# Standby generating set, open frame, 200 kVA

**Who and why**
- Hospitals, cold stores and waterworks need their own power when the mains fail.
- They want a diesel generating set that stands in a plant room, starts by itself and takes over the site's load.

**Output and duty**
- 200 kVA at power factor 0.8, 230/400 V, 50 Hz.
- Takes load within 15 s of a mains failure, at 0 to 40 °C.
- Runs 3 hours at full load on its own fuel.
- Switches the load between mains and set. The two must never be connected together.

**Fitting the site**
- At most 4.2 m long, 1.2 m wide and 2.8 m high; at most 3.2 t dry.
- Lifted whole by crane and spreader, on the yard's 80 mm bars.
- Stands on a flat floor without anchors. At most a quarter of the running vibration force may reach the floor.
- Hot air and exhaust leave at the same end, the exhaust at least 2 m up.
- Site cables for load and mains come from below, each up to four single cores of 185 mm².
- The neutral is earthed only at the site's mains intake.

**Safety and service**
- Moving parts are guarded against fingers to ISO 13857.
- No finger reaches live 400 V parts with the switchgear's enclosure open.
- Controls and filling points are no higher than 1.7 m.
- Leaking engine oil stays within the set.
- No parts that wear to dust in the electrical machine.

**Business**
- 40 sets a year, middle price.
- We build engine and alternator ourselves, so that we can supply spares for decades.
- We are a medium-sized engine and generator works with machine, fabrication and winding shops. The usual subcontractors supply castings, forgings, pressings, plastics, rubber, heat treatment, plating and electronics; catalogue parts are bought.

**Design reasoning**

## What 200 kVA asks of the engine

I rate the set at 220 kVA, a tenth above the brief. That is 176 kW, and 220,000 / (√3 × 400) = 318 A. With 14 kW estimated loss in the alternator, the engine must give 190 kW at the flywheel. I design for 1,240 N m at 1,500 rpm, which is 195 kW; whether the other 5 kW drive the fan and the charging alternator has to be worked out.

The other load cases are:
- **Firing:** 130 bar on a 130.2 mm bore, or 173 kN per cylinder.
- **Lifting:** about 3 t with fuel, oil and water aboard, hung on four holes.
- **Vibration:** 25 Hz at running speed.

## Choices that set the layout

| Choice | Taken | Alternative | Why it loses |
|---|---|---|---|
| Charging | turbocharged six, 12 l | unblown, about 7 bar mean pressure | 160 kW plus the alternator's loss needs about 1,100 N m, hence 20 l |
| Alternator | one bearing, bolted to the flywheel housing | two bearings and a coupling | adds a bearing and an alignment job |
| Excitation | brushless, rotating diodes | slip rings | brushes wear to dust |
| Tank and switchgear | on a stand over the alternator | behind it | 3,045 + 300 + 460 + 540 of tail pipe = 4,345 mm; limit 4,200 |
| | | beside it | 556 + 300 + 460 = 1,316 mm; limit 1,200 |
| Rubber | between power unit and skid | under the skid | radiator, tank and switchgear would shake with the engine |
| Cylinder heads | six alike | one long head | a fault scraps the whole casting, and the pattern serves 40 castings instead of 240 |

## Twelve litres in a short block

Six cylinders of 130.2 × 150 mm sweep 11.98 l. The mean pressure is 4π × 1,240 / 0.01198 = 1.3 MPa, which needs the turbocharger.

Wet liners hang by a flange in the block. The steel head gasket bears only on that flange, straight over its seat. Four M16 screws at 120 kN press it with 480,000 / 2,435 mm² = 197 MPa. Firing pressure over the 150 mm gasket bore leaves 103 MPa. Separate rubber rings seal water and oil.

The rod's big end is 128 mm across, so rod and piston can be drawn out upward. Its shell carries 173,000 / (80 × 48) = 45 MPa, which calls for lead bronze.

Gears of 36, 66 and 72 teeth turn camshaft and injection pump at half speed. A mechanical governor in the bought in-line pump holds the speed.

## Fifty hertz from one shaft

Four poles at 1,500 rpm give 50 Hz. Three spring-steel discs, 1.5 mm each, join rotor and flywheel. Both joints follow SAE sizes (housing 1, flywheel 14), so either machine can be tested or replaced alone. The disc screws go in through a hand hole while the engine is barred round.

Copper bars of 30 × 5 mm carry 2.1 A/mm², or 3.3 A/mm² beside an 11 mm bolt hole. Two contactors switch the load. An interlock blocks one mechanically, and breaks its coil circuit, unless the other is fully open.

## Keeping the shaking off the floor

Eight rubber buffers of 750 N/mm carry the power unit at about 2.7 kN each. They sink 3.6 mm, so the unit bounces at 15.8 / √3.6 = 8.3 Hz. At 25 Hz about 1 / ((25/8.3)² − 1) = 1/8 of the force passes. The fan therefore keeps at least 24 mm from cowl and guard, and hoses and a flexible exhaust riser bridge the gap.

## A skid that is also the lifting frame

Each side is a folded channel, 210 × 60 × 6 mm. With 14.7 kN spread over the 2.7 m between lifting holes, the moment is 14.7 × 2.7 / 8 = 5 kN m. Over a section modulus of 108 cm³ that is 46 MPa, a fifth of the steel's yield strength of 235 MPa. The holes are 90 mm for the 80 mm bars.

A tray closes the bottom. The sump floor is only about 100 mm above it, so a hand pump empties the oil.

## Forty sets a year: patterns or none

Most large castings needed once per set are poured round milled foam. This saves a permanent pattern and allows undercuts; about 4 mm of stock is left on machined faces. Parts needed six or more times per set, and most of those with closed passages, earn sand patterns and cores, with 1.5° draft. Forging dies pay for rods and rockers. For 40 crankshafts they are dear, but I accept them for the forged grain.

| Pieces | Material | Process |
|---|---|---|
| Skid, pedestals | steel S235 | laser cut, folded, welded |
| Block, flywheel, its housing, alternator housings | iron GJL-300 | full-mould cast, machined |
| Cylinder heads | iron GJL-300 | sand cast with cores |
| Liners | iron GJL-300 | turned from spun tube, honed |
| Crankshaft, rods | 42CrMo4 | drop-forged, machined |
| Pistons | aluminium 2618 | forged, turned |
| Timing gears | 16MnCr5 | hobbed, case-hardened, ground |
| Exhaust manifolds | ductile iron | sand cast with cores |
| Sump, timing cover, inlet manifold | aluminium A356 | full-mould cast |
| Rotor and stator cores | electrical steel | laser cut, stacked |
| Coils | copper | wound |
| Guards, fuel tank, cabinet | steel DC01 | cut and folded; tank ends pressed |
| Fan shroud | ABS | vacuum-formed |

Turbocharger, injectors, radiator matrix, pumps, starter, bearings, buffers, batteries and switchgear are bought. They need tooling or approvals that 40 sets can't carry.

## Order of assembly

1. Weld the skid; fit buffers, seats and batteries.
2. Build the engine from the block outward.
3. Build the alternator whole and bolt it on.
4. Lower the power unit onto its seats.
5. Add radiator, guards, hoses and header tank.
6. Add the stand, then fuel tank, cabinet and exhaust.
7. Wire, fill, bleed and test under load.

## Checked against the brief

| Target | Verdict |
|---|---|
| 200 kVA, 400 V, 50 Hz | to be tested; designed for 220 kVA |
| Load in 15 s, 0 to 40 °C | to be tested; coolant heater and battery charger keep it ready; the heat balance of the 120 kW radiator at 40 °C is still to be drawn up |
| 3 h of fuel | to be tested; about 190 l usable at an estimated 48 l/h gives just under 4 h |
| Never both supplies | met by the double interlock |
| 4.2 × 1.2 × 2.8 m | met: 3.78 × 1.05 × 2.49 m; the power cable's bow adds about 40 mm to the width |
| 3.2 t dry | to be weighed; estimated 2.8 t |
| 80 mm lifting bars | met: 90 mm holes |
| No anchors, a quarter of the vibration | to be tested; 1/8 calculated for bounce, roll not calculated, which must be done before release |
| Exhaust with the hot air, 2 m up | met: pipe centre at 2.37 m |
| Site cables from below | met only for cores up to 23.8 mm in diameter: an M63 entry each for load and mains; thicker sheaths, common at this size, don't fit four to an entry, so each core needs its own gland in an aluminium plate |
| Neutral earthed at the intake | met: the set has no link of its own |
| ISO 13857 | missed in three places: the alternator's end cover has 10 mm slots, which need 80 mm to moving parts, and the diodes are 30 mm away (8 mm slots must cure it, and more of them keep up the airflow); the belt guards have a back only behind part of the fan pulley, with a 12 mm gap round the water pump, and are otherwise open toward the engine, where a finger reaches damper and belts (backs on the engine must close them and that gap, perforated for the fan's air; they must lie at most 8 mm behind the guards' edges and overlap them for the engine's travel); the guard of the injection pump's coupling is open at its ends and underneath (plates must close it) |
| Live parts, enclosure open | missed at the voltmeter: a clear cover encloses bars and lugs, but not its terminals on the door; they and those of frequency meter and wattmeter need finger-safe caps; the rest is to be tested with the test finger |
| Controls and fillers at 1.7 m | missed: the control row is at 1,755 mm on the 80 mm floor blocks, the upper door lock at 1,940 mm; fillers met, at about 1,650 mm; the controls must change places with the name plate, 80 mm lower, and one rod lock at that height replace both locks |
| Oil stays within | met: the tray holds about 150 l below the lifting holes, and even a box round the sump's body, 1,029 × 350 × 310 mm, is only 112 l |
| No parts that wear to dust | met: the main alternator has no brushes |
| Middle price | not costed; a priced parts list has to settle it |

I accept these trade-offs:
- The sump can't drop out with the engine in the skid, so work on rods and bearings means lifting the unit.
- Without a neutral link, the set can't serve a site that has no mains intake.

## Loose fuel, bare heat and open guards

Two risks I don't accept:
- The tray can't hold a full 200 l fuel tank. A tube welded between each pair of lifting holes must close it there, and a gutter catch drips from the tank's overhang.
- Manifolds and turbocharger are hot and not lagged. They and the exhaust riser need removable lagging; whether the iron bears the extra heat has to be worked out.

The model that follows has neither these cures yet nor those in the table. Fuel, heat, guards, meter terminals, controls, lock, cable glands and the roll calculation all hold up its release.

design.py (build123d, millimetres) builds the pieces and their assembly, and ends with product, the parts list, where each made piece names the folder of its shop programs. Its other words: bodies: what moves as one, the first standing still; joins: how the copies of a body hold; joints: a tree, each at 0 in the pose drawn; stops: copies that meet at the end of a range; loops: pins that close a linkage; couples: gears, screws, belts and cables; followers: pushed along until they touch; springs: their two ends; cables: drawn only; order: each copy with the way it comes from, and how far; show: about six seconds of the product at work; yearly: how many are made in a year; spec: the ratings, loads, sizes and flows of such a product; drives: what moves each axis; harnesses: wires and cables with their ends, holds and runs, cut to length; tolerances: datums, sizes and fits that matter, by piece. Part 1 of 11:

FILE: design.py
"""Open skid diesel generator set, 220 kVA, 400 V, 50 Hz at 1500 rpm: a turbocharged six of 12 litres on a brushless alternator."""

from collections import namedtuple
from math import acos, asin, atan2, copysign, cos, degrees, hypot, pi, radians, sin, sqrt, tan

from build123d import *


X, Y, Z = Vector(1, 0, 0), Vector(0, 1, 0), Vector(0, 0, 1)
ADD, CUT, KEEP = Mode.ADD, Mode.SUBTRACT, Mode.INTERSECT
SIDES = (-1, 1)


def polar(radius, angle, centre=(0, 0)):
    return centre[0] + radius * cos(radians(angle)), centre[1] + radius * sin(radians(angle))


def ring_of(x, radius, count, start=0, centre=(0, 0)):
    """Points evenly spaced round an axis along x."""
    return [(x, *polar(radius, start + 360 * k / count, centre)) for k in range(count)]


def facing(at, way):
    """A place whose z points along way."""
    return Plane(origin=at, z_dir=way).location


def about(middle, half):
    return middle - half, middle + half


# A drilled passage. thread: the size of the fine thread in its mouth
Drilling = namedtuple("Drilling", "start end d thread", defaults=[0])
FINE_PITCH, PORT_DEPTH = 1.5, 14


def port(start, end, size):
    return Drilling(start, end, size - FINE_PITCH, size)


def mouth(hole):
    return facing(hole.start, Vector(hole.start) - Vector(hole.end))


# ---- Skid
SKID_L, SKID_W, SKID_H, SKID_FLANGE, SKID_T, SKID_BEND = 3170, 1000, 210, 60, 6, 8
BLOCK_L, BLOCK_W, BLOCK_H, BLOCK_IN = 85, 120, 80, 315
SKID_TOP = BLOCK_H + SKID_H
LIFT_HOLE_D, LIFT_HOLE_IN = 90, 235
TRAY_T, TRAY_IN = 3, 20
TRAY_TOP = BLOCK_H + SKID_T + TRAY_T
BEARER_W, BEARER_H = 90, 70  # a bearer lies under each end of the pedestals
BEARER_TOP = TRAY_TOP + BEARER_H
SEAT_T, BUMP = 25, 10  # a seat floats this far over its pedestal, whose rim stops it under shock
Buffer = namedtuple("Buffer", "d high thread stud")
SET_BUFFER, BUFFER_X, CRADLE_T = Buffer(75, 40, 12, 23), about(0, 44), 10  # eight carry 2.7 kN each and sink 3.6: 8 Hz
CRADLE_Z = -SEAT_T - SET_BUFFER.high
Mount = namedtuple("Mount", "x y length width top")  # top: the face that the foot stands on
ENGINE_MOUNT, ALT_MOUNT = Mount(655, 297, 205, 110, 305), Mount(2370, 372, 335, 135, 430)
CRANK_Z = 575

# ---- Engine: sizes from the block's front face, on the crank's axis
ENGINE_X = 560
ENGINE = Pos(ENGINE_X, 0, CRANK_Z)
BORE, STROKE, ROD_L, CYL_PITCH = 130.2, 150, 275, 165
FIRING_ORDER = (1, 5, 3, 6, 2, 4)
THROW = STROKE / 2
CYL_X = [110 + CYL_PITCH * k for k in range(6)]
MAIN_X = [CYL_X[0] + CYL_PITCH * (k - 0.5) for k in range(7)]
CYCLE = [-120 * FIRING_ORDER.index(n) for n in range(1, 7)]  # crank degrees past each cylinder's firing
PINS = [polar(THROW, 90 + a) for a in CYCLE]
WRIST_Z = [z + sqrt(ROD_L**2 - y**2) for y, z in PINS]
CASE_L, DECK, SKIRT, RAIL_Y, CASE_Y, NEAR_WALL, FAR_WALL = 1060, 465, -75, 205, 180, -104, 160
BARREL_D, COLUMN_D, RIB_T, WALL_PAD = 228, 28, 16, NEAR_WALL - 13  # the near wall swells round each cylinder and over each bulkhead; its pads stand clear of both
JOURNAL_D, MAIN_BORE, BULKHEAD, CAP_Y = 100, 106, 33, 90
# A bridge fills each end of the caps' channel, so that the faces for sump, timing plate and flywheel housing are unbroken
BRIDGE_T, BRIDGE_GAP, BRIDGE_TOP, BRIDGE_BOLTS = 10, 66, SKIRT + 12, [(y, -50) for y in about(0, 78)]
CRANKPIN_D, BIG_END_D, CRANKPIN_W, WEB_T, WRIST_D = 80, 85, 57, 36, 50
NOSE_D, CRANK_FLANGE_D, FLYWHEEL_X = 60, 130, 1100
LINER_D, LINER_L, LINER_FLANGE_D, LINER_RECESS_D, LINER_FLANGE_H = 148, 295, 161, 161.4, 12
LINER_FOOT_D, LEAD_IN_W, LEAD_IN_L = 146, 1, 3  # the O-rings pass the upper bore freely, and enter the lower one by a cone of 18 degrees
CROWN = DECK - THROW - ROD_L
RINGS = [(CROWN - 22, 2.4), (CROWN - 35, 2.4), (CROWN - 50, 2.4)]  # underside and width: two compression rings, one oil ring
PLAY, TIGHT, SHRUNK = 0.08, 0.03, 0.08  # a running fit, a press fit and a shrink fit, on the diameter
DRAFT, STOCK, FOAM_STOCK, GASKET_T = 1.5, 3, 4, 1  # stock is left where a casting is machined, and more on a full-mould one
HEAD_GASKET_T, HEAD_H, HEAD_W, HEAD_NEAR = 1.5, 138, 163, -135
# The steel gasket bears only on the liner's flange, straight over its seat: 197 MPa from four screws at 120 kN, 103 MPa while it fires. Rubber seals water and oil
LINER_PROUD, GASKET_BORE, PORT_SEAL, DECK_HOLE = 0.5, LINER_D + 2 * LEAD_IN_W, (10, 2.5), 9
HEAD_Z = DECK + LINER_PROUD + HEAD_GASKET_T
HEAD_TOP = HEAD_Z + HEAD_H
HEADS = [ENGINE * Pos(x, 0, HEAD_Z) for x in CYL_X]
RODS = [ENGINE * Pos(x, y, z) * Rot(degrees(asin(y / ROD_L)), 0, 0) for x, (y, z) in zip(CYL_X, PINS)]
PISTONS = [ENGINE * Pos(x, 0, z) for x, z in zip(CYL_X, WRIST_Z)]
PORT_X, PORT_Z, PORT_D = 35, 85, 38
WATER_HOLES, WATER_OUT = [(26, -86), (26, 86)], (-32, -121)
SUMP_X, SUMP_Y, SUMP_FLOOR, SUMP_WALL = (2, 1031), 172, -385, 8
FOOT_X, FOOT_PAD_Y = ENGINE_MOUNT.x - ENGINE_X, 195
EYE_T, EYE_BOLTS = 12, [(125, 350), (125, 435)]
CORE_PLUG_D, HEAD_PLUG_D, HEAD_PLUG_AT = 64, 30, (0, 66)
CORE_HOLES = [*[Drilling((x, FAR_WALL, 395), (x, FAR_WALL - 20, 395), CORE_PLUG_D) for x in CYL_X], Drilling((CASE_L, 0, 345), (CASE_L - 28, 0, 345), CORE_PLUG_D)]
JACKET_HOLES = [Drilling((x, WALL_PAD, 356), (x, WALL_PAD + 32, 356), HEAD_PLUG_D) for x in (CYL_X[0] + 52, CYL_X[5] - 52)]
HEAD_CORE_HOLES = [Drilling((side * HEAD_W / 2, *HEAD_PLUG_AT), (side * (HEAD_W / 2 - 12), *HEAD_PLUG_AT), HEAD_PLUG_D) for side in SIDES]

# Valve gear
CAM = (120, 200)
CAM_BORE, CAM_SEAT_D, CAM_SHANK_D, LOBE_W, CAM_BASE, CAM_NOSE, CAM_LIFT, CAM_HALF = 60, CORE_PLUG_D, 36, 20, 21, 8, 8, 60
NOSE_OUT = CAM_BASE + CAM_LIFT - CAM_NOSE
FLANK_OUT = (NOSE_OUT**2 - (CAM_BASE - CAM_NOSE) ** 2) / (2 * (CAM_BASE - CAM_NOSE - NOSE_OUT * cos(radians(CAM_HALF))))
FLANK_END = degrees(atan2(*polar(FLANK_OUT, CAM_HALF, (NOSE_OUT, 0))[::-1]))
INLET_PEAK, EXHAUST_PEAK = 470, 250  # crank degrees past firing
VALVE_X, VALVE_L, STEM_D, VALVE_D, GUIDE_D, TAPPET_D = 31, 194.7, 11, 48, 18, 32
RETAINER_Z, ROCKER_Y, ROCKER_Z, ROCKER_SHAFT_D, PEDESTAL_TOP, ROCKER_COVER_H, COVER_GRIP = 182, 66, 203, 22, 235, 117, 17
PUSH_ARM = CAM[0] - ROCKER_Y
ROCKER_TIP, ROCKER_BUSH_D, SEAT_Z = 8, 25, (3, 12)
LASH = ROCKER_Z - ROCKER_TIP - VALVE_L
PUSHROD_L = HEAD_Z + ROCKER_Z - 5 - (CAM[1] + CAM_BASE + 10)


def cam_lift(angle):
    """Lift of a flat tappet on the three-arc cam whose nose stands at this angle from it."""
    off = abs((angle + 180) % 360 - 180)
    if off < FLANK_END:
        return NOSE_OUT * cos(radians(off)) + CAM_NOSE - CAM_BASE
    return FLANK_OUT * (1 - cos(radians(max(CAM_HALF - off, 0))))


Train = namedtuple("Train", "x lobe tappet rocker valve seat lift opening")


def valve_train(x, lobe):
    lift, seat = cam_lift(lobe), ENGINE * Pos(x, 0, HEAD_Z)
    opening = max(lift * ROCKER_Y / PUSH_ARM - LASH, 0)
    rocker = seat * Pos(0, ROCKER_Y, ROCKER_Z) * Rot(degrees(asin(lift / PUSH_ARM)), 0, 0)
    return Train(x, lobe, ENGINE * Pos(x, CAM[0], CAM[1] + CAM_BASE + lift), rocker, seat * Pos(0, 0, -opening), seat, lift, opening)


TRAINS = [valve_train(x + side * VALVE_X, (a - peak) / 2) for x, a in zip(CYL_X, CYCLE) for side, peak in zip(SIDES, (INLET_PEAK, EXHAUST_PEAK))]

# Timing gears
MODULE, CRANK_TEETH, IDLER_TEETH, CAM_TEETH, OIL_TEETH = 2.5, 36, 66, 72, 36
GEAR_X, GEAR_W, TIMING_PLATE_T, TIMING_FRONT = -44, 25, 10, -56
PLATE_FACE, PLATE_BACK = -GASKET_T - TIMING_PLATE_T, -GASKET_T
GEAR_BACK = GEAR_X + GEAR_W
TO_IDLER, TO_CAM = MODULE * (CRANK_TEETH + IDLER_TEETH) / 2, MODULE * (IDLER_TEETH + CAM_TEETH) / 2
IDLER = polar(TO_IDLER, degrees(atan2(CAM[1], CAM[0]) + acos((TO_IDLER**2 + hypot(*CAM) ** 2 - TO_CAM**2) / (2 * TO_IDLER * hypot(*CAM)))))
PUMP_Y = -160
PUMP = (PUMP_Y, IDLER[1] + sqrt(TO_CAM**2 - (PUMP_Y - IDLER[0]) ** 2))
OIL_PUMP = polar(MODULE * (CAM_TEETH + OIL_TEETH) / 2, -85, CAM)
GEAR_BORE, OIL_PUMP_D, BACKLASH = 30, 80, 0.15


def meshed(driver, driver_teeth, driver_phase, wheel, teeth):
    """The angle at which a wheel's first tooth stands when it meshes with its driver."""
    line = degrees(atan2(wheel[1] - driver[1], wheel[0] - driver[0]))
    return (line + 180 + (180 + (line - driver_phase) * driver_teeth) / teeth) % (360 / teeth)


IDLER_PHASE = meshed((0, 0), CRANK_TEETH, 0, IDLER, IDLER_TEETH)
CAM_PHASE, PUMP_PHASE = (meshed(IDLER, IDLER_TEETH, IDLER_PHASE, at, CAM_TEETH) for at in (CAM, PUMP))
OIL_PHASE = meshed(CAM, CAM_TEETH, CAM_PHASE, OIL_PUMP, OIL_TEETH)
ON_CAM, ON_IDLER, ON_PUMP, ON_OIL_PUMP = (ENGINE * Pos(0, *at) for at in (CAM, IDLER, PUMP, OIL_PUMP))
ON_DRIVE = ON_PUMP * Rot(PUMP_PHASE - CAM_PHASE, 0, 0)  # the injection pump is driven by a second cam gear
TIMING_OUTLINE = [(-110, SKIRT, 20), (212, SKIRT, 30), (232, 200, 100), (215, 312, 70), (-70, 312, 20), (-125, 385, 40), (-268, 385, 50), (-268, 135, 70), (-150, 60, 40)]
TIMING_BOSSES = [(-70, SKIRT), (60, SKIRT), (217, -10), (225, 110), (140, 312), (40, 312), (-190, 385), (-268, 315), (-268, 180), (-129, -10)]

# Flywheel end: SAE housing 1, SAE flywheel 14
BELL_X, SAE_X, SAE_BORE, SAE_CIRCLE, SAE_OUTER = CASE_L + GASKET_T, 1230, 511.2, 530.2, 553
DISC_D, DISC_PLAY, DISC_CIRCLE, DISC_IN, DISC_T, DISCS = 466.7, 0.1, 438.15, 25.4, 1.5, 3
RING_MODULE, RING_TEETH, PINION_TEETH, RING_SEAT_D, RING_W = 3, 162, 12, 440, 22
RING_SHRINK = 0.45  # the ring goes on at 180 C and grips with 12 kN m
STARTER = polar(RING_MODULE * (RING_TEETH + PINION_TEETH) / 2 + 1, 14)
ON_STARTER, PINION_THROW = ENGINE * Pos(BELL_X, *STARTER), 24
PINION_PHASE = meshed((0, 0), RING_TEETH, 0, STARTER, PINION_TEETH)
BELL_TOP, SPARE_STARTER = 282, polar(hypot(*STARTER), 146)  # the housing's second starter pocket stays blind

# Belt drives
FAN_Z, FAN_D, FAN_X = 390, 620, -220
ON_FAN = ENGINE * Pos(0, 0, FAN_Z)
CRANK_PULLEY_D, FAN_PULLEY_D, DYNAMO_PULLEY_D = 190, 170, 80
FAN_BELT_X, DYNAMO_BELT_X, PULLEY_FRONT, DAMPER_X = (-140, -125), -102, -152, -90  # SPA grooves are 15 apart
DYNAMO = (335, 125)
ON_DYNAMO = ENGINE * Pos(0, *DYNAMO)
DYNAMO_R, DYNAMO_EARS, DYNAMO_BRACKET_X, DYNAMO_BRACKET_T = 66, [polar(86, 110), polar(108, 25)], 1, 6
DYNAMO_SWING = about(0, 8)  # about the first ear: the belt's path goes from 1107 to 1154
JOCKEY, JOCKEY_D, JOCKEY_ARM_T, JOCKEY_SWING = (117, 205), 100, 10, (-16, 6)  # tensions the fan belts from inside, from 1350 to 1382 long
ON_JOCKEY, JOCKEY_FACE = ENGINE * Pos(0, *JOCKEY), TIMING_FRONT - JOCKEY_ARM_T
JOCKEY_BOSSES = TIMING_BOSSES[4:6]  # its arm's pivot and clamp
FAN_WHEELS = [((0, 0), CRANK_PULLEY_D), (JOCKEY, JOCKEY_D), ((0, FAN_Z), FAN_PULLEY_D)]
DYNAMO_WHEELS = [((0, 0), CRANK_PULLEY_D), (DYNAMO, DYNAMO_PULLEY_D)]

# Fuel system
COUPLING_X, PUMP_X0, PUMP_X1, PUMP_BASE, PUMP_OUTLET = (110, 250), 310, 540, -50, 172
# Both hubs of the coupling are slit and clamped: an M12 screw at 40 kN holds 270 N m by friction, against peaks of 150
PINCH_W, PINCH_HALF, PINCH_Z, PINCH_SLIT = 22, 14, -26, 2
HUB_CLAMPS = {"drive clamp": COUPLING_X[0] + PINCH_W / 2, "pump clamp": COUPLING_X[1] - PINCH_W / 2}
OUTLET_X = [335 + 36 * k for k in range(6)]
INJECTOR = Pos(0, -14, 0) * Rot(18, 0, 0)
INJECTOR_INLET = (0, -72, 208)
LEAK_OFF = [Drilling((x, -83, 176), (0, -83, 176), 3) for x in about(0, 20)]
FUEL_PIPE_D, FUEL_PIPE_BEND, UNION_D, NIPPLE = 6, 12, 14, (10, 8)
CONE_D, CONE_SLOPE = 7.5, tan(radians(30))  # ISO 2974: a cone of 60 degrees in each M14 x 1.5 connection
PIPE_LEVELS, PIPE_RISER, PIPE_CLIP_Z, PIPE_CLIP_REACH = (452, 468, 467, 480, 467, 452), (-16, HEAD_NEAR - 5), 68, 13  # each rises on its cooled head, 25 from the manifold
TWIN_CLAMP = ENGINE * Pos(700, PUMP_Y, sum(PIPE_LEVELS[4:]) / 2)  # ties the two longest pipes together
# The low-pressure fuel and oil lines are steel tube, brazed into banjo eyes
LINE_D, LINE_WALL, LINE_BEND, LINE_Y, LINE_PITCH, LINE_CLAMP_H = 8, 1, 20, -128, 18, 12
EYE_D, EYE_H, EYE_SOCKET = 24, 14, (14, 22)
FEED_LINE_Z, SUCTION_LINE_Z = 403, 310
LINE_CLAMPS = {name: Pos(x, LINE_Y + LINE_D / 2, z + LINE_PITCH / 2) for name, x, z in (("line clamp", MAIN_X[1], FEED_LINE_Z), ("suction clamp", MAIN_X[5], SUCTION_LINE_Z - 12))}
FILTER_X, FILTER_Y, FILTER_TOP = (-110, -18), -232, 608
SOLENOID_X, SOLENOID_D, SOLENOID_L, PLUNGER_D, PLUNGER_IN, STOP_ROD_Z, STOP_TRAVEL = 692, 44, 86, 22, 40, 112, 15

# Manifolds and turbocharger
MANIFOLD_Y, MANIFOLD_Z, SLIP_X = -200, HEAD_Z + PORT_Z, (392, 700)
TURBINE_X, TURBO_Y, TURBO_Z, TURBO_FOOT_Y, TURBO_FOOT_Z, RISER_APART = 545, -120, 837, -168, 728, 54
FOOT_LEAN = 40  # the risers bow round the water rail, and meet the turbine at this angle from upright
TURBO_FLANGE = Pos(TURBINE_X, TURBO_FOOT_Y, TURBO_FOOT_Z) * Rot(-FOOT_LEAN, 0, 0)
ON_TURBO = ENGINE * Pos(TURBINE_X, TURBO_Y, TURBO_Z)
TURBINE_OUT, TURBINE_FLANGE_R, COMPRESSOR_X, COMPRESSOR_IN, CHARGE_DROP = 55, 69, -160, -240, 64
CHARGE_X, CHARGE_Z, CHARGE_D, PLENUM_Y, PLENUM_TOP = TURBINE_X + COMPRESSOR_X, TURBO_Z - CHARGE_DROP, 76, 205, 615
PLENUM_X, PLENUM_OUT = (CYL_X[0] - 70, CYL_X[5] + 30), 246
DUCT_X, DUCT_D, CLEANER_Y, CLEANER_D, CLEANER_TOP = 170, 150, 372, 240, 620
WATER_RAIL_Y, WATER_RAIL_Z, WATER_RAIL_X = -137, 649, (20, 1000)
THERMOSTAT_X, THERMOSTAT_LOW, THERMOSTAT_Z, THERMOSTAT_TOP, TOP_HOSE_Z = -30, 623, 690, 760, 725
ON_THERMOSTAT, THERMOSTAT_D, THERMOSTAT_LIFT = ENGINE * Pos(THERMOSTAT_X, WATER_RAIL_Y, THERMOSTAT_Z), 63, 8
SEPARATOR = (795, 330, 792)
ON_SEPARATOR = ENGINE * Pos(*SEPARATOR)
HEATER = (958, -280, -75)
HAND_PUMP = (425, -255, -15)
OVAL_L, OVAL_W, OVAL_BOLTS, OVAL_BORE = 108, 54, 84, 32  # the two-bolt flanges of oil filler and water rail
FILLER = [(236, y, z) for y, z in ((-SUMP_Y - 10, -165), (-245, -165), (-303, 165))]
RETURN_AT = (812, 405)

# Oil: strainer - pump - supply gallery - cooler and filters - main gallery - main bearings - crank pins - small ends.
# Each main bearing also feeds a cam journal, and that a rocker shaft. A cross drilling feeds the near gallery and its outside lines.
FEED_ANGLE, COOLER_Y, COOLER_X = 48, 205, (MAIN_X[2], MAIN_X[4])
MAIN_GALLERY, SUPPLY_GALLERY, NEAR_GALLERY = polar(205, FEED_ANGLE), (182, 92), (-156, 95)
SUCTION_AT, PICKUP_D, PICKUP_WALL, PICKUP_BEND, PICKUP_FLANGE_T = (28, 128), 25, 1.5, 60, 6
STRAINER_AT = (MAIN_X[1] + 12, 0, SUMP_FLOOR + 42)
PICKUP_WAY = [(*SUCTION_AT, SKIRT - GASKET_T), (*SUCTION_AT, -185), (*STRAINER_AT[:2], -245), STRAINER_AT]
SHELL_HOLES = [polar(MAIN_BORE / 2 - 4, a) for a in (FEED_ANGLE, 180 - FEED_ANGLE)]
IDLER_OIL, DECK_OIL, PEDESTAL_OIL = (IDLER[0], IDLER[1] - 17), (66, 112), (13, ROCKER_Y)


def gallery_port(x, face, gallery, size):
    return port((x, face, gallery[1]), (x, *gallery), size)


def plugged(start, end, size):
    """The port that shuts a gallery's mouth."""
    return port(start, Vector(start) + (Vector(end) - Vector(start)).normalized() * (PORT_DEPTH + 3), size)


COOLER_PORTS = [Drilling((x, COOLER_Y, at[1]), (x, *at), 16) for x, at in ((420, SUPPLY_GALLERY), (625, MAIN_GALLERY))]
CROSS_FEED = Vector(1035, *NEAR_GALLERY), Vector(1035, *MAIN_GALLERY)
GALLERIES = [Drilling((0, *MAIN_GALLERY), (CASE_L, *MAIN_GALLERY), 18), Drilling((0, *SUPPLY_GALLERY), (435, *SUPPLY_GALLERY), 18),
             Drilling((SUCTION_AT[0], COOLER_Y, SUPPLY_GALLERY[1]), (SUCTION_AT[0], OIL_PUMP[0] + 10, SUPPLY_GALLERY[1]), 17),
             Drilling((CASE_L, *NEAR_GALLERY), (195, *NEAR_GALLERY), 14), Drilling(CROSS_FEED[1] + (CROSS_FEED[1] - CROSS_FEED[0]).normalized() * 40, CROSS_FEED[0], 12)]
GALLERY_PORTS = [plugged(GALLERIES[0].end, GALLERIES[0].start, 22), *[plugged(*gallery[:2], 22) for gallery in GALLERIES]]
SPRAY_PORT, GOVERNOR_PORT = (gallery_port(x, -CASE_Y - 4, NEAR_GALLERY, 14) for x in (210, 630))
PUMP_RETURN = gallery_port(388, -CASE_Y - 4, (20 - CASE_Y, 62), 14)
TURBO_PORT, SENDER_PORT = (gallery_port(x, CASE_Y, MAIN_GALLERY, 14) for x in (735, 790))
TURBO_DRAIN, COOLER_WATER, BREATHER_PORT = (gallery_port(x, FAR_WALL, at, 22) for x, at in ((CYL_X[3], (135, 222)), (CYL_X[4] - 65, (85, 262)), (CYL_X[5], (140, 330))))
SEPARATOR_RETURN = gallery_port(CYL_X[4] - 15, FAR_WALL, (135, 222), 22)  # 500 under the separator
GEAR_JET = Drilling((TIMING_FRONT + 7, -235, 290), (TIMING_FRONT, -235, 290), 1.2)  # 1.1 l/min on the timing gears
SPRAY_JET = port(Vector(GEAR_JET.end) - X * 14, Vector(GEAR_JET.end) + X * 3, 14)
HOSE_STUBS = [TURBO_DRAIN, COOLER_WATER, BREATHER_PORT, SEPARATOR_RETURN]
BEARING_FEEDS = [*[Drilling((x, *SHELL_HOLES[0]), (x, *to), d) for x in MAIN_X for to, d in ((MAIN_GALLERY, 8), (CAM, 6))],
                 *[Drilling((x + DECK_OIL[0], DECK_OIL[1], DECK + 1), (journal, CAM[0], CAM[1] + 25), 6) for x, journal in zip(CYL_X, MAIN_X[1:])],
                 Drilling((MAIN_X[0], *SHELL_HOLES[1]), (MAIN_X[0], IDLER_OIL[0], IDLER_OIL[1] + 4), 6), Drilling((0, *IDLER_OIL), (MAIN_X[0], *IDLER_OIL), 5)]
DIPSTICK_AT = (SUMP_Y + 22, -150)
DIPSTICK_PORT = port((345, *DIPSTICK_AT), (345, *polar(92, 235, DIPSTICK_AT)), 16)

# Dowels: the middle of each; it is pressed into the piece that lies behind it
DOWEL_D, DOWEL_L, COVER_DOWEL = 10, 24, (33, -40)
DOWELS = {
    "heads": [head * Pos(*at, 0) for head in HEADS for at in ((-55, -110), (55, 146))],
    "timing plate": [ENGINE * facing((2, *at), -X) for at in ((-85, 45), (110, 285))],
    "flywheel housing": [ENGINE * facing((CASE_L, y, 15), X) for y in about(0, 150)],
    "flywheel": [ENGINE * facing((FLYWHEEL_X, *polar(50, 22.5)), X)],
    "idler": [ON_IDLER * facing((PLATE_BACK - DOWEL_L / 2, 0, 17.5), -X)],  # keeps the stub's oil hole on its feed
    "pump drive": [ON_PUMP * facing(at, X) for at in ring_of(0, 40.5, 2, 60)],
    "rocker covers": [head * Pos(*COVER_DOWEL, HEAD_H) for head in HEADS],  # keeps the cover from turning about its bolt
}
COLLAR_D, COLLAR_PLAY, COLLAR_HALF = 13, 0.01, 7  # the ground collar of each big end screw lies across the split, in reamed holes, and locates the cap

# ---- Radiator
RAD_DEPTH, RAD_Y, RAD_SILL, RAD_BOTTOM, CORE_BOTTOM, CORE_TOP, RAD_TOP = 90, 415, 310, 325, 400, 1300, 1395
RAD_FRAME_T, RAD_PAD_X, RAD_PAD_Y, STAY_Z = 3, 37, 300, CRANK_Z + THERMOSTAT_TOP
FIN_PITCH, CORE_TUBES = 10, 12
SHROUD_T, WASHER_T, COWL_X0, COWL_X1, COWL_R, GUARD_T = 4, 1.6, 265, 400, 333, 2
SHROUD_R, SHROUD_DRAFT, COWL_GRIP = COWL_R - 0.4, 3, 10.4
ON_COWL = Pos(0, 0, CRANK_Z + FAN_Z)
TOP_NECK, BOTTOM_NECK, FILL_NECK = (WATER_RAIL_Y, 1340), (-260, 362), (-215, 1360)
RAD_FILLER, RAD_FILLER_D, RAD_FILLER_H = (RAD_DEPTH / 2, 40), 60, 14
ON_RAD_FILLER = Pos(*RAD_FILLER, RAD_TOP + RAD_FILLER_H)
HEADER_D, HEADER_L, HEADER_AT = 230, 560, (262, -260, 1525)
ON_HEADER = Pos(*HEADER_AT)
HEADER_CAP_Y, SADDLE_Y, BRACE_Y = 490, (-50, 200), -200
FILL_NECK_D, FILL_NECK_H = 60, 40  # header tank and fuel tank have the same neck
VENT_D, VENT_Y, VENT_LEAN = 10, (130, 230), 30
RADIATOR_VENTS = [Drilling((RAD_DEPTH / 2, y, RAD_TOP + 16), (RAD_DEPTH / 2, y, RAD_TOP - 12), VENT_D - 3) for y in VENT_Y]
HEADER_VENTS = [Pos(0, y - VENT_LEAN - HEADER_AT[1], HEADER_D / 2 - 4) for y in VENT_Y]
VENT_ELBOW = [(0, 0, 0), (0, 0, 24), (-36, 0, 14)]
STAY_ENDS = [(67, -RAD_Y - 25), (ENGINE_X + THERMOSTAT_X, WATER_RAIL_Y)]
STAY_TURN = Rot(0, 0, X.get_angle(Vector(STAY_ENDS[1]) - Vector(STAY_ENDS[0])))
ON_STAY, ON_STAY_BRACKET = (Pos(*at, STAY_Z) * STAY_TURN for at in STAY_ENDS)
# The stay meets the engine through a buffer that lies along it: the engine's bounce and roll only shear the rubber, at 10 N/mm
STAY_W, STAY_T, STAY_BUFFER, STAY_BUFFER_END, STAY_BUFFER_Z = 30, 5, Buffer(25, 30, 6, 6), -25, 27
STAY_BUFFER_X, STAY_EAR = (STAY_BUFFER_END - STAY_BUFFER.high, STAY_BUFFER_END), STAY_BUFFER_Z + STAY_W / 2
POST, POST_X, POST_Y, GUARD_TOP = 30, 30, 471, 1800
TUBE_WALL, TUBE_CORNER, PIPE_WALL = 3, 4, 2

# ---- Exhaust
RISER_X, EXHAUST_Z, EXHAUST_PIPE_D, ELBOW_R = 1335, 2366, 114.3, 152
FLEX_BOTTOM, FLANGE_D, FLANGE_T = 1560, 210, 15  # flanges DN 100 PN 6
FLANGE_Z = EXHAUST_Z - ELBOW_R - 2 * FLANGE_T - 2
ON_RISER = Pos(RISER_X, TURBO_Y, FLANGE_Z)
SILENCER_D, SILENCER_X0, SILENCER_X1 = 240, 255, RISER_X - ELBOW_R + 8
SILENCER_L = SILENCER_X1 - SILENCER_X0
ON_SILENCER = Pos(SILENCER_X0, TURBO_Y, EXHAUST_Z)
TAIL_X, TAIL_SLEEVE_L = -540, 330
STAND_BAR, STAND_BAR_L, STAND_APART = 40, 385, 268
STAND_TOP = EXHAUST_Z - EXHAUST_PIPE_D / 2

# ---- Alternator: sizes from the SAE face, on the shaft's axis
ALT = ENGINE * Pos(SAE_X, 0, 0)
RATED_VOLTS, RATED_AMPS = 400, 318
ALT_R, FRAME_T, FRAME_X0, FRAME_X1, SHIELD_X, ALT_END = 278, 8, 410, 750, 1044, 1255
FRAME_MID = (FRAME_X0 + FRAME_X1) / 2
VENT_X0, VENT_X1, COVER_R, SCREEN_T = 76, 124, ALT_R + 2.3, 1.5
VENT_TURNS = (0, 90, 180)  # from the near side
NECK_R, HAND_HOLE_X, HAND_HOLE = 249, (15, 49), about(0, 30)  # a socket reaches each disc bolt here as the engine is barred round
STATOR_D, STATOR_BORE, CORE_L, SLOTS, AIR_GAP = 490, 340, 380, 48, 1.5
ON_CORE = ALT * Pos(FRAME_MID, 0, 0)
POLE_W, SHOE_W, SHOE_UNDER, ROTOR_SEAT_D, HUB_SEAT_D, TAIL_SEAT_D = 120, 190, 128, 110, 100, 65
BRACE_L, BRACE_TOP = 120, 152
HUB_X, BEARING_X, EXCITER_X, EXCITER_L, RECTIFIER_X = DISCS * DISC_T - DISC_IN, 1005, 1095, 50, 1180
SINK_X, SINK_T, VARISTOR_Y = RECTIFIER_X + 12, 8, 50
ON_EXCITER = ALT * Pos(EXCITER_X + EXCITER_L / 2, 0, 0)
TIE_RODS, TIE_ROD_L = ring_of(SHIELD_X, 257.5, 4, 15), 700
ALT_FOOT_T = 25
BOX_L, BOX_W, BOX_LID_H, BOX_X, LEAD_ANGLE = 270, 310, 88, 567, 143
TERMINAL_BOX = ALT * Pos(BOX_X, -312, 318) * Rot(27, 0, 0)
Gland = namedtuple("Gland", "bore flats high stub")
GLANDS = {63: Gland(57.6, 75, 30, 14), 25: Gland(13.4, 29, 26, 9), 20: Gland(7.2, 24, 22, 9)}
BOX_GLANDS = [(63, facing((0, -BOX_W / 2 - 8, -62), -Y)), (20, facing((-85, -BOX_W / 2 - 4, -85), -Y))]  # main cables, field cable
STUD_X, STUD_Y, STUD_BOARD_Z, STUD_FOOT = about(0, 55), (-35, 15, 65), (-62, -47), 8

# ---- Stand, fuel tank and cabinet
HOOP_X, HOOP_Y, HOOP_Z, HOOP_D, HOOP_FOOT_T = (2535, 3120), 468, 997, 40, 8
SHELF_T = 8
TANK_BOLT_X = (2640, 3040)
SHELF_Z = HOOP_Z + HOOP_D / 2 + SHELF_T
SHELF_Y, SHELF_BOLT_X = (-315, -105, 30, 340), (2610, 3070)
TANK_L, TANK_W, TANK_H, TANK_T, TANK_CORNER = 760, 600, 460, 2, 40
TANK = Pos(2425, 250, SHELF_Z + TANK_H / 2)
TANK_FILLER, TANK_UNIONS, GAUGE_Y, DIP_TUBE_D, DIP_CLEAR = (110, 70), [(85, -40), (45, -70)], -222, 12, 25
CAB_W, CAB_D, CAB_H, CAB_T, CAB_LIP, DOOR_D, DOOR_T = 800, 280, 1000, 1.5, 25, 20, 2
GUTTER, DOOR_FOAM_W, DOOR_FOAM_T = 11, 14, 10  # the rain gutter round the opening presses 3 into the door's foam
CABINET = Pos(2415, -342, SHELF_Z)
DOOR = CABINET * Pos(0, -DOOR_D, 0) * Rot(90, 0, 0)  # on the door's face: x to the right, y up
METERS = [(165 + 104 * k, 855) for k in range(6)]  # three ammeters, volts, hertz, kilowatts
CONTROL_ROW = 730
HOUR_METER, BUTTONS, SELECTOR, STOP_BUTTON = (138, CONTROL_ROW), [(205, CONTROL_ROW), (315, CONTROL_ROW)], (415, CONTROL_ROW), (490, CONTROL_ROW)
GAUGES, ALARM_LAMP, NAME_PLATE = [(620, CONTROL_ROW), (720, CONTROL_ROW)], (135, 572), (416, 650)
HINGE_OUT, HINGE_PIN_L = 14, 17
LOCKS, HINGE_AT, HINGE_Z, DOOR_OPENS = [(62, 85), (62, 915)], (CAB_W + HINGE_OUT, -12), (150, 850), 250
LOCK_CAM_Z = -DOOR_D - CAB_T
HINGES = [CABINET * Pos(*HINGE_AT, z) for z in HINGE_Z]
PANEL_OFF, PANEL_T = 20, 3
PANEL = CABINET * Pos(0, CAB_D - CAB_T - PANEL_OFF - PANEL_T, 0) * Rot(90, 0, 0)  # on the mounting plate's face
BREAKER, CONTACTORS, POLE_PITCH, BAR_OFF = (190, 340), [(190, 700), (400, 700)], 45, 30
NEUTRAL_BAR, EARTH_BAR, TERMINAL_BAR_T, BAR_FIXINGS = PANEL * Pos(380, 265, BAR_OFF), PANEL * Pos(380, 55, 0), 10, about(0, 95)
GEAR_MID, DIN_RAIL_L, DUCT_W, DUCT_H, DUCT_SCREWS, TRUNK_SCREWS = 610, 200, 40, 60, 80, 200  # the column of control gear
DIN_RAILS, DUCT_ROWS, TRUNK_X, TRUNK_Y = [(GEAR_MID, 330), (GEAR_MID + 5, 150)], (230, 430, 600, 800), 740, 535
CHARGER, TRANSFORMER, CONTROL_BOARD, REGULATOR = (PANEL * Pos(*at) for at in ((GEAR_MID, 908, 0), (555, 529, 0), (GEAR_MID, 720, 10), (662, 535, 10)))
CONTROL_SIZE, REGULATOR_SIZE, BOARD_T, BOARD_EDGE = (160, 100), (100, 90), 1.6, 6
# The touch cover is a box over the 400 V gear, stepped out over the glands. Its gaps to wall and floor pass no hand and lie 100 from bare copper: IP2X
TOUCH_COVER_X, TOUCH_COVER_Y, TOUCH_COVER_Z, TOUCH_COVER_T = (28, 498), (28, 965), 100, 3
COVER_STEP_Y, COVER_STEP_Z, COVER_BEND, COVER_GAP, COVER_POSTS = (130, 160), 200, 25, 2, [(108, 200), (45, 900), (482, 200), (482, 900)]
LASHINGS = [(66, 260), (66, 500), (66, 740), (400, 420)]  # pairs of slots for coated steel cable ties: three for the load cables, one for the mains
CAB_GLANDS = {"main": (63, (265, 130)), "field": (20, (400, 175)), "earth": (25, (460, 175)), "engine": (25, (520, 175)), "heater": (20, (570, 175)), "load": (63, (355, 100)), "mains": (63, (445, 100))}
BATTERY_TRAY, BATTERY_X = Pos(1750, 320, TRAY_TOP), (-176.7, 176.7)
ISOLATOR = ENGINE * Pos(1225, -75, 440) * Rot(90, 0, 0)


def on(frame, *points):
    """Points of a module, in the product's frame."""
    return [(frame * Pos(*p)).position for p in points]


def spot(frame, *point):
    return list((frame * Pos(*point or (0, 0, 0))).position)


def toward(frame, way=Z):
    return list((frame * Pos(way)).position - frame.position)


# ---- Hoses: way, bore, bend radius
Hose = namedtuple("Hose", "way bore bend")
HOSE_WALL, NIPPLE_L, HOSE_GRIP = 4, 22, 0.3  # a hose is stretched over its neck by the grip
PUMP_INLET, HEATER_BEND = (-105, -190, 235), 70
HEATER_PIPE = [(490, -318, 470), (720, -318, 470), (1150, -312, 494), (1330, HEATER[1], 500), (1400, HEATER[1], 500)]
TOP_HOSE = Hose([(92, *TOP_NECK), (395, *TOP_NECK), *on(ENGINE, (-118, WATER_RAIL_Y, TOP_HOSE_Z), (-82, WATER_RAIL_Y, TOP_HOSE_Z))], 50, 35)
BOTTOM_HOSE = Hose([*on(ENGINE, (*PUMP_INLET[:2], 262), (*PUMP_INLET[:2], 150)), (404, -206, 630), (365, -212, 480), (190, *BOTTOM_NECK), (97, *BOTTOM_NECK)], 50, 70)
HEATER_BRANCH = Hose([(376, -210, 530), (420, *HEATER_PIPE[0][1:]), (520, *HEATER_PIPE[0][1:])], 22, 35)
HEATER_HOSE = Hose([(1370, *HEATER_PIPE[-1][1:]), (1460, *HEATER_PIPE[-1][1:])], 22, 0)
RETURN_HOSE = Hose(on(ENGINE, (HEATER[0] - 40, HEATER[1], 140), (HEATER[0] - 90, HEATER[1], 140), (RETURN_AT[0], -235, 140), (RETURN_AT[0], -225, RETURN_AT[1]), (RETURN_AT[0], NEAR_WALL - 26, RETURN_AT[1])), 22, 32)
FILL_HOSE = Hose([(HEADER_AT[0], FILL_NECK[0], 1406), (HEADER_AT[0], *FILL_NECK), (92, *FILL_NECK)], 22, 22)
CHARGE_HOSE = Hose(on(ENGINE, (CHARGE_X, -5, CHARGE_Z), (CHARGE_X, 65, CHARGE_Z)), CHARGE_D, 0)
DRAIN_HOSE = Hose([*on(ENGINE * Pos(*HAND_PUMP), (25, 0, 100), (150, 0, 100)), (1205, -255, 520), (1320, -262, 285)], 22, 110)


def hose_ends(hose):
    """Where the clips sit."""
    a, b, y, z = (Vector(*hose.way[k]) for k in (0, 1, -2, -1))
    return [facing(p + (q - p).normalized() * 11, q - p) for p, q in ((a, b), (z, y))]


# ---- Bolted joints. seats: under the heads, in each of frames; grip: what is clamped
Bolting = namedtuple("Bolting", "kind d length grip frames seats nut")
PITCH = {4: 0.7, 5: 0.8, 6: 1, 8: 1.25, 10: 1.5, 12: 1.75, 16: 2, 20: 2.5}
CLEARANCE = {4: 4.5, 5: 5.5, 6: 6.6, 8: 9, 10: 11, 12: 13.5, 16: 17.5, 20: 22}
SPOT_FACE = {6: 13, 8: 18, 10: 20, 12: 26, 16: 33}
HEXAGON = {6: (10, 4, 5.2), 8: (13, 5.3, 6.8), 10: (16, 6.4, 8.4), 12: (18, 7.5, 10.8), 16: (24, 10, 14.8), 20: (30, 12.5, 18)}  # flats, head, nut
SOCKET_HEAD = {4: (7, 3), 5: (8.5, 4), 6: (10, 5), 8: (13, 6), 10: (16, 8), 12: (18, 10), 16: (24, 14)}  # head, key
FLOOR = Location()


def bolted(d, length, grip, frames, points, way, kind="Bolt", nut=False):
    """way: where the shanks point; None: toward the frame's x axis."""
    seats = [facing(p, Vector(0, p[1], p[2]) if way is None else -way) for p in points]
    return Bolting(kind, d, length, grip, frames if isinstance(frames, list) else [frames], seats, nut)


def screwed(*sizes):
    return bolted(*sizes, kind="Screw")


def both_sides(mount, z):
    return [Pos(mount.x, 0, z) * Rot(0, 0, turn) * Pos(0, -mount.y, 0) for turn in (0, 180)]


def grid(xs, ys, zs):
    return [(x, y, z) for x in xs for y in ys for z in zs]


FEET = [ENGINE * Pos(FOOT_X, 0, 0) * Rot(0, 0, turn) for turn in (0, 180)]
BOLTS = {
    "engine mounts": bolted(16, 40, 20, both_sides(ENGINE_MOUNT, ENGINE_MOUNT.top), grid(about(0, 80), [0], [20]), -Z),
    "alternator mounts": bolted(20, 50, ALT_FOOT_T, both_sides(ALT_MOUNT, ALT_MOUNT.top), grid(about(0, 105), [-5], [ALT_FOOT_T]), -Z),
    "engine feet": bolted(12, 35, 18, FEET, grid(about(0, 73), [-FOOT_PAD_Y - 18], (-30, 45)), Y),
    "main caps": screwed(16, 90, 57, [ENGINE * Pos(x, 0, 0) for x in MAIN_X], grid([0], about(0, 71), [-57]), Z),
    "rod caps": bolted(12, 60, 35, RODS, grid([0], about(0, 53), [-35]), Z, "Fitted screw"),
    "heads": screwed(16, 180, HEAD_TOP - DECK, HEADS, grid(about(0, 68), about(0, 78), [HEAD_H]), -Z),
    "rocker pedestals": bolted(10, 110, PEDESTAL_TOP - HEAD_H, HEADS, grid([0], about(ROCKER_Y, 22), [PEDESTAL_TOP]), -Z),
    "rocker covers": bolted(8, 25, COVER_GRIP, HEADS, [(0, ROCKER_Y, PEDESTAL_TOP + COVER_GRIP)], -Z),
    "sump": bolted(8, 25, 13, ENGINE, grid([30 + 140 * k for k in range(8)], about(0, 193), [SKIRT - 13]), Z),
    "timing plate": bolted(8, 25, -PLATE_FACE, ENGINE, [(PLATE_FACE, *p) for p in ((-105, -20), (165, -50), (50, 100), (20, 280), (-92, 150))], X),
    "front bridge": bolted(8, 20, -PLATE_FACE, ENGINE, [(PLATE_FACE, *p) for p in BRIDGE_BOLTS], X),
    "rear bridge": bolted(8, 25, 15, ENGINE, [(CASE_L + 15, *p) for p in BRIDGE_BOLTS], -X),
    "timing cover": bolted(8, 55, PLATE_FACE - TIMING_FRONT, ENGINE, [(TIMING_FRONT, *p) for p in TIMING_BOSSES if p not in JOCKEY_BOSSES], X),
    "jockey arm": bolted(8, 65, PLATE_FACE - JOCKEY_FACE, ENGINE, [(JOCKEY_FACE, *p) for p in JOCKEY_BOSSES], X),
    "oil pump": bolted(6, 25, 3 - PLATE_FACE, ON_OIL_PUMP, ring_of(PLATE_FACE - 3, 57, 2, 130), X),
    "idler": bolted(12, 60, 36, ON_IDLER, [(-36, 0, 0)], X, "Fitted screw"),
    "cam gear": bolted(12, 35, 4, ON_CAM, [(GEAR_X + 4, 0, 0)], X),
    "pump gear": bolted(12, 35, 4, ON_PUMP, [(GEAR_X + 4, 0, 0)], X),
    "pump drive": bolted(8, 25, -PLATE_FACE, ON_PUMP, ring_of(PLATE_FACE, 41, 3, 90), X),
    "injection pump": bolted(10, 30, 14, ON_PUMP, grid((PUMP_X0 + 15, PUMP_X1 - 15), [-60], [PUMP_BASE + 14]), -Z),
    "pump timing": bolted(8, 20, 8, ON_DRIVE, ring_of(COUPLING_X[0] + 46, 34, 4, 45), -X),
    **{name: bolted(12, 35, PINCH_HALF + PINCH_SLIT / 2, ON_DRIVE, [(x, -PINCH_HALF, PINCH_Z)], Y) for name, x in HUB_CLAMPS.items()},
    "pipe clips": bolted(6, 10, 2, HEADS, [(PIPE_RISER[0] + PIPE_CLIP_REACH, HEAD_NEAR - 2, PIPE_CLIP_Z)], Y),
    "twin clamp": bolted(6, 25, 12, TWIN_CLAMP, [(0, -6, 0)], Y, nut=True),
    "coupling guard": bolted(8, 16, 2, ON_PUMP, grid((125, 227), [WALL_PAD - PUMP_Y - 2], [82]), Y),
    "stop solenoid": bolted(8, 16, 4, ON_PUMP, grid([SOLENOID_X + 25], [WALL_PAD - PUMP_Y - 4], about(STOP_ROD_Z, 38)), Y),
    "crank pulley": bolted(20, 50, 10, ENGINE, [(PULLEY_FRONT + 15, 0, 0)], X),
    "damper": bolted(8, 55, 37, ENGINE, ring_of(PULLEY_FRONT + 25, 58, 6), X),
    "flywheel housing": bolted(16, 40, 15, ENGINE, [(CASE_L + 15, s * y, z) for s in SIDES for y, z in ((145, -40), (145, 75), (60, 180))], -X),
    "flywheel": bolted(16, 60, 35, ENGINE, ring_of(FLYWHEEL_X + 35, 50, 8), -X),
    "starter": bolted(12, 35, 14, ON_STARTER, ring_of(-14, 72, 2, 104), X),
    "water pump": bolted(10, 30, 14, ON_FAN, [(-14, s * y, z) for s in SIDES for y, z in ((84, 5), (60, 58))], X),
    "fan": bolted(8, 110, 102, ON_FAN, ring_of(FAN_X - 4, 28, 4, 45), X),
    "dynamo": bolted(10, 30, DYNAMO_BRACKET_T, ENGINE, grid([32], [FAR_WALL + DYNAMO_BRACKET_T], (245, 285)), -Y),
    "dynamo ears": bolted(10, 30, DYNAMO_BRACKET_T, ON_DYNAMO, [(DYNAMO_BRACKET_X + DYNAMO_BRACKET_T, *at) for at in DYNAMO_EARS], -X),
    "exhaust manifold": bolted(10, 30, 12, HEADS, grid([PORT_X], [HEAD_NEAR - 12], about(PORT_Z, 42)), Y),
    "inlet manifold": bolted(8, 25, 12, HEADS, [(0, FAR_WALL + 12, PORT_Z - 52)], -Y),
    "plenum": bolted(8, 110, PLENUM_OUT - FAR_WALL, HEADS, [(0, PLENUM_OUT, PORT_Z + 38)], -Y),
    "water rail": bolted(8, 110, WATER_RAIL_Z + 32 - HEAD_TOP, HEADS, [(55, -115, WATER_RAIL_Z + 32 - HEAD_Z)], -Z),
    "thermostat housing": bolted(8, 25, 10 + GASKET_T, ENGINE, grid([WATER_RAIL_X[0] + 10], about(WATER_RAIL_Y, OVAL_BOLTS / 2), [WATER_RAIL_Z]), -X),
    "thermostat cover": screwed(6, 16, 7, ON_THERMOSTAT, [(*polar(43, 120 * k), 7) for k in range(3)], -Z),
    "filter head": bolted(8, 25, 10, ENGINE, grid(about(THERMOSTAT_X, 16), [WATER_RAIL_Y - 65], [662]), Y),
    "turbocharger": bolted(8, 20, 10 + GASKET_T, ENGINE * TURBO_FLANGE, grid(about(0, 51), about(0, 31), [10]), -Z),
    "exhaust elbow": bolted(8, 20, 10, ON_TURBO, ring_of(TURBINE_OUT + 10, TURBINE_FLANGE_R - 9, 4, 45), -X),
    "charge pipe": bolted(8, 20, 10, ENGINE, grid(about(CHARGE_X, 54), [PLENUM_Y], [PLENUM_TOP + 10]), -Z),
    "air cleaner": bolted(8, 20, 6, ENGINE, grid(MAIN_X[:3:2], [FAR_WALL + 6], (350, 440)), -Y),
    "separator": bolted(8, 16, 5, ENGINE, grid(about(SEPARATOR[0] + 105, 40), [PLENUM_Y], [PLENUM_TOP + 5]), -Z),
    "oil cooler": bolted(10, 30, 12, ENGINE, grid(COOLER_X, [COOLER_Y + 12], (20, 128)), -Y),
    "oil pickup": bolted(8, 20, PICKUP_FLANGE_T + GASKET_T, ENGINE, grid(SUCTION_AT[:1], about(SUCTION_AT[1], 25), [SKIRT - GASKET_T - PICKUP_FLANGE_T]), Z),
    "pickup stay": bolted(8, 16, 4, ENGINE * Pos(MAIN_X[1], 0, 0), [(0, -122, SKIRT - 4)], Z),
    "front eye": bolted(12, 35, EYE_T, ENGINE, [(-EYE_T, *at) for at in EYE_BOLTS], X),
    "rear eye": bolted(12, 35, EYE_T, ENGINE, [(CASE_L + EYE_T, *at) for at in EYE_BOLTS], -X),
    "oil filler": bolted(8, 20, 8 + GASKET_T, ENGINE, grid(about(FILLER[0][0], OVAL_BOLTS / 2), [FILLER[0][1] - 8], [FILLER[0][2]]), Y),
    "hand pump": bolted(8, 20, 10, ENGINE, grid(about(HAND_PUMP[0], 68), [-CASE_Y - 10], [HAND_PUMP[2]]), Y),
    "heater": bolted(8, 16, 6, ENGINE, grid(about(HEATER[0], 55), [-CASE_Y - 6], [40]), Y),
    "switch bracket": bolted(8, 16, 4, ENGINE, grid((1115, 1185), [-45], [BELL_TOP + 4]), -Z),
    "junction box": bolted(6, 10, 4, ENGINE, grid([1130], [-71], (400, 480)), -Y),
    "block saddles": bolted(6, 10, 2, ENGINE, grid(MAIN_X[1::2], [FAR_WALL + 2], [282]), -Y),
    "rear saddles": bolted(6, 10, 2, ENGINE, [(CASE_L + 2, *at) for at in ((55, 314), (-60, 321), (0, 440), (-72, 440))], -X),

    **{name: bolted(6, 25, LINE_CLAMP_H, ENGINE * place, [(0, -LINE_CLAMP_H, 0)], Y) for name, place in LINE_CLAMPS.items()},
    "bell saddles": bolted(6, 10, 2, ENGINE, [(1174, *polar(269, a)) for a in (60, 208)], None),
    "barrel saddles": bolted(6, 10, 2, ALT, [(26, *polar(251, 150)), *[(215, *polar(ALT_R + 2, a)) for a in (20, 104, 113)]], None),
    "rail saddle": bolted(6, 10, 2, ENGINE, [(975, WATER_RAIL_Y - 37, WATER_RAIL_Z)], Y),
    "plenum saddle": bolted(6, 10, 2, ENGINE, [(470, PLENUM_OUT + 2, MANIFOLD_Z + 10)], -Y),
    "coupling hub": bolted(16, 40, 8 + DISCS * DISC_T, ALT, ring_of(-DISC_IN - 8, 75, 8), X),
    "coupling discs": bolted(12, 25, DISCS * DISC_T, ALT, ring_of(HUB_X, DISC_CIRCLE / 2, 8, 22.5), -X),
    "coil braces": bolted(10, 50, 33, [ON_CORE * Rot(45 + 90 * k, 0, 0) for k in range(4)], [(0, 0, BRACE_TOP)], -Z),
    "adaptor": bolted(10, 30, 14, ALT, ring_of(14, SAE_CIRCLE / 2, 12, 15), -X),
    "vent screens": bolted(6, 10, SCREEN_T, [ALT * Rot(a, 0, 0) for a in VENT_TURNS], [((VENT_X0 + VENT_X1) / 2, *polar(ALT_R + SCREEN_T, a)) for a in about(180, 41.5)], None),
    "hand hole": bolted(6, 10, SCREEN_T, ALT, [(sum(HAND_HOLE_X) / 2, *polar(NECK_R + SCREEN_T, a)) for a in about(0, HAND_HOLE[1] + 4)], None),
    "bearing cap": bolted(8, 65, 55, ALT, ring_of(BEARING_X + 47, 84, 4), -X),
    "exciter": bolted(8, 65, EXCITER_L, ALT, ring_of(EXCITER_X + EXCITER_L, 150, 4, 45), -X),
    "heat sinks": screwed(6, 16, SINK_T, [ALT, ALT * Rot(180, 0, 0)], [(SINK_X + SINK_T, *polar(70, a)) for a in about(90, 65)], -X),
    "varistors": screwed(5, 8, 1, [ALT, ALT * Rot(180, 0, 0)], grid([SINK_X + SINK_T + 1], [VARISTOR_Y], about(0, 19)), -X),
    "end cover": bolted(8, 16, COVER_R - ALT_R, ALT, ring_of(SHIELD_X - 10, COVER_R, 4, 45), None),
    "terminal box": bolted(8, 20, 12, ALT, [(x, *polar(ALT_R + 12, a)) for x in about(BOX_X, 95) for a in (127, 147)], None),
    "earth screw": bolted(8, 16, 0, TERMINAL_BOX, [(-BOX_L / 2 - 8, -45, -100)], X),
    "terminal lid": screwed(6, 16, 8, TERMINAL_BOX, grid(about(0, BOX_L / 2 + 8), about(0, 110), [8]), -Z),
    "terminal board": bolted(6, 25, 15, TERMINAL_BOX, grid(about(0, 116), about(STUD_Y[1], 45), STUD_BOARD_Z[1:]), -Z),
    "radiator sides": bolted(8, 16, RAD_FRAME_T, [Pos(RAD_DEPTH / 2, 0, 0) * Rot(0, 0, a) for a in (0, 180)], grid(about(0, 22), [-RAD_Y], [360]) + grid(about(-16, 11), [-RAD_Y], [1312]), Y),
    "radiator mounts": bolted(10, 20, SKID_T, FLOOR, grid([RAD_PAD_X], about(0, RAD_PAD_Y), [SKID_TOP - SKID_T]), Z),
    "shroud": bolted(6, 10, SHROUD_T + WASHER_T, FLOOR, grid([RAD_DEPTH + SHROUD_T + WASHER_T], about(0, RAD_Y - 15), [445 + 405 * k for k in range(3)]), -X),
    "cowl": bolted(6, 25, COWL_GRIP + WASHER_T, ON_COWL, ring_of(COWL_X0 + 13, COWL_R + 5, 4, 50), None, nut=True),
    "fan guard": bolted(6, 10, GUARD_T, ON_COWL, [(COWL_X1 + GUARD_T, *polar(COWL_R - 9, a)) for a in (115, 170, 225, -15, 25, 65)], -X),
    "stay": bolted(10, 20, STAY_T, FLOOR, [(*STAY_ENDS[1], STAY_Z + STAY_T)], -Z),
    "stay foot": bolted(10, 30, 2 * STAY_T, ON_STAY, [(0, 0, STAY_T)], -Z, nut=True),
    "stay ear": bolted(6, 10, STAY_T, ON_STAY_BRACKET, [(STAY_BUFFER_X[0] - STAY_T, 0, STAY_BUFFER_Z)], X),
    "stay bracket": bolted(6, 10, STAY_T, ON_STAY_BRACKET, [(STAY_BUFFER_X[1] + STAY_T, 0, STAY_BUFFER_Z)], -X),
    "header tank": bolted(8, 16, 6, FLOOR, grid([RAD_DEPTH], (SADDLE_Y[0] + 40, SADDLE_Y[1] - 40), [1365]), -X),
    "exhaust flanges": bolted(16, 60, 2 * FLANGE_T + 2, ON_RISER, [(*polar(85, 45 + 90 * k), 0) for k in range(4)], Z, nut=True),
    "cabinet": bolted(10, 30, SHELF_T + CAB_T, FLOOR, grid(SHELF_BOLT_X, SHELF_Y[:2], [SHELF_Z - SHELF_T]), Z, nut=True),
    "fuel tank": bolted(8, 20, SHELF_T + TANK_T, FLOOR, grid(TANK_BOLT_X, SHELF_Y[2:], [SHELF_Z - SHELF_T]), Z),
    "mounting plate": bolted(8, 16, PANEL_T, PANEL, grid((60, CAB_W - 60), (60, CAB_H - 60), [0]), -Z),
    "breaker": screwed(6, 16, 12, PANEL * Pos(*BREAKER), grid(about(0, 78), about(0, 100), [12]), -Z),
    "contactors": screwed(6, 16, 12, [PANEL * Pos(*p) for p in CONTACTORS], grid(about(0, 82), about(0, 80), [12]), -Z),
    "charger": screwed(5, 8, 3, CHARGER, grid(about(0, 88), [0], [3]), -Z),
    "transformer": screwed(5, 8, 2, TRANSFORMER, grid(about(0, 38), about(0, 45), [2]), -Z),
    "ducts": screwed(5, 8, 2, PANEL, grid(about(GEAR_MID, DUCT_SCREWS), DUCT_ROWS, [2]) + grid([TRUNK_X], about(TRUNK_Y, TRUNK_SCREWS), [2]), -Z),
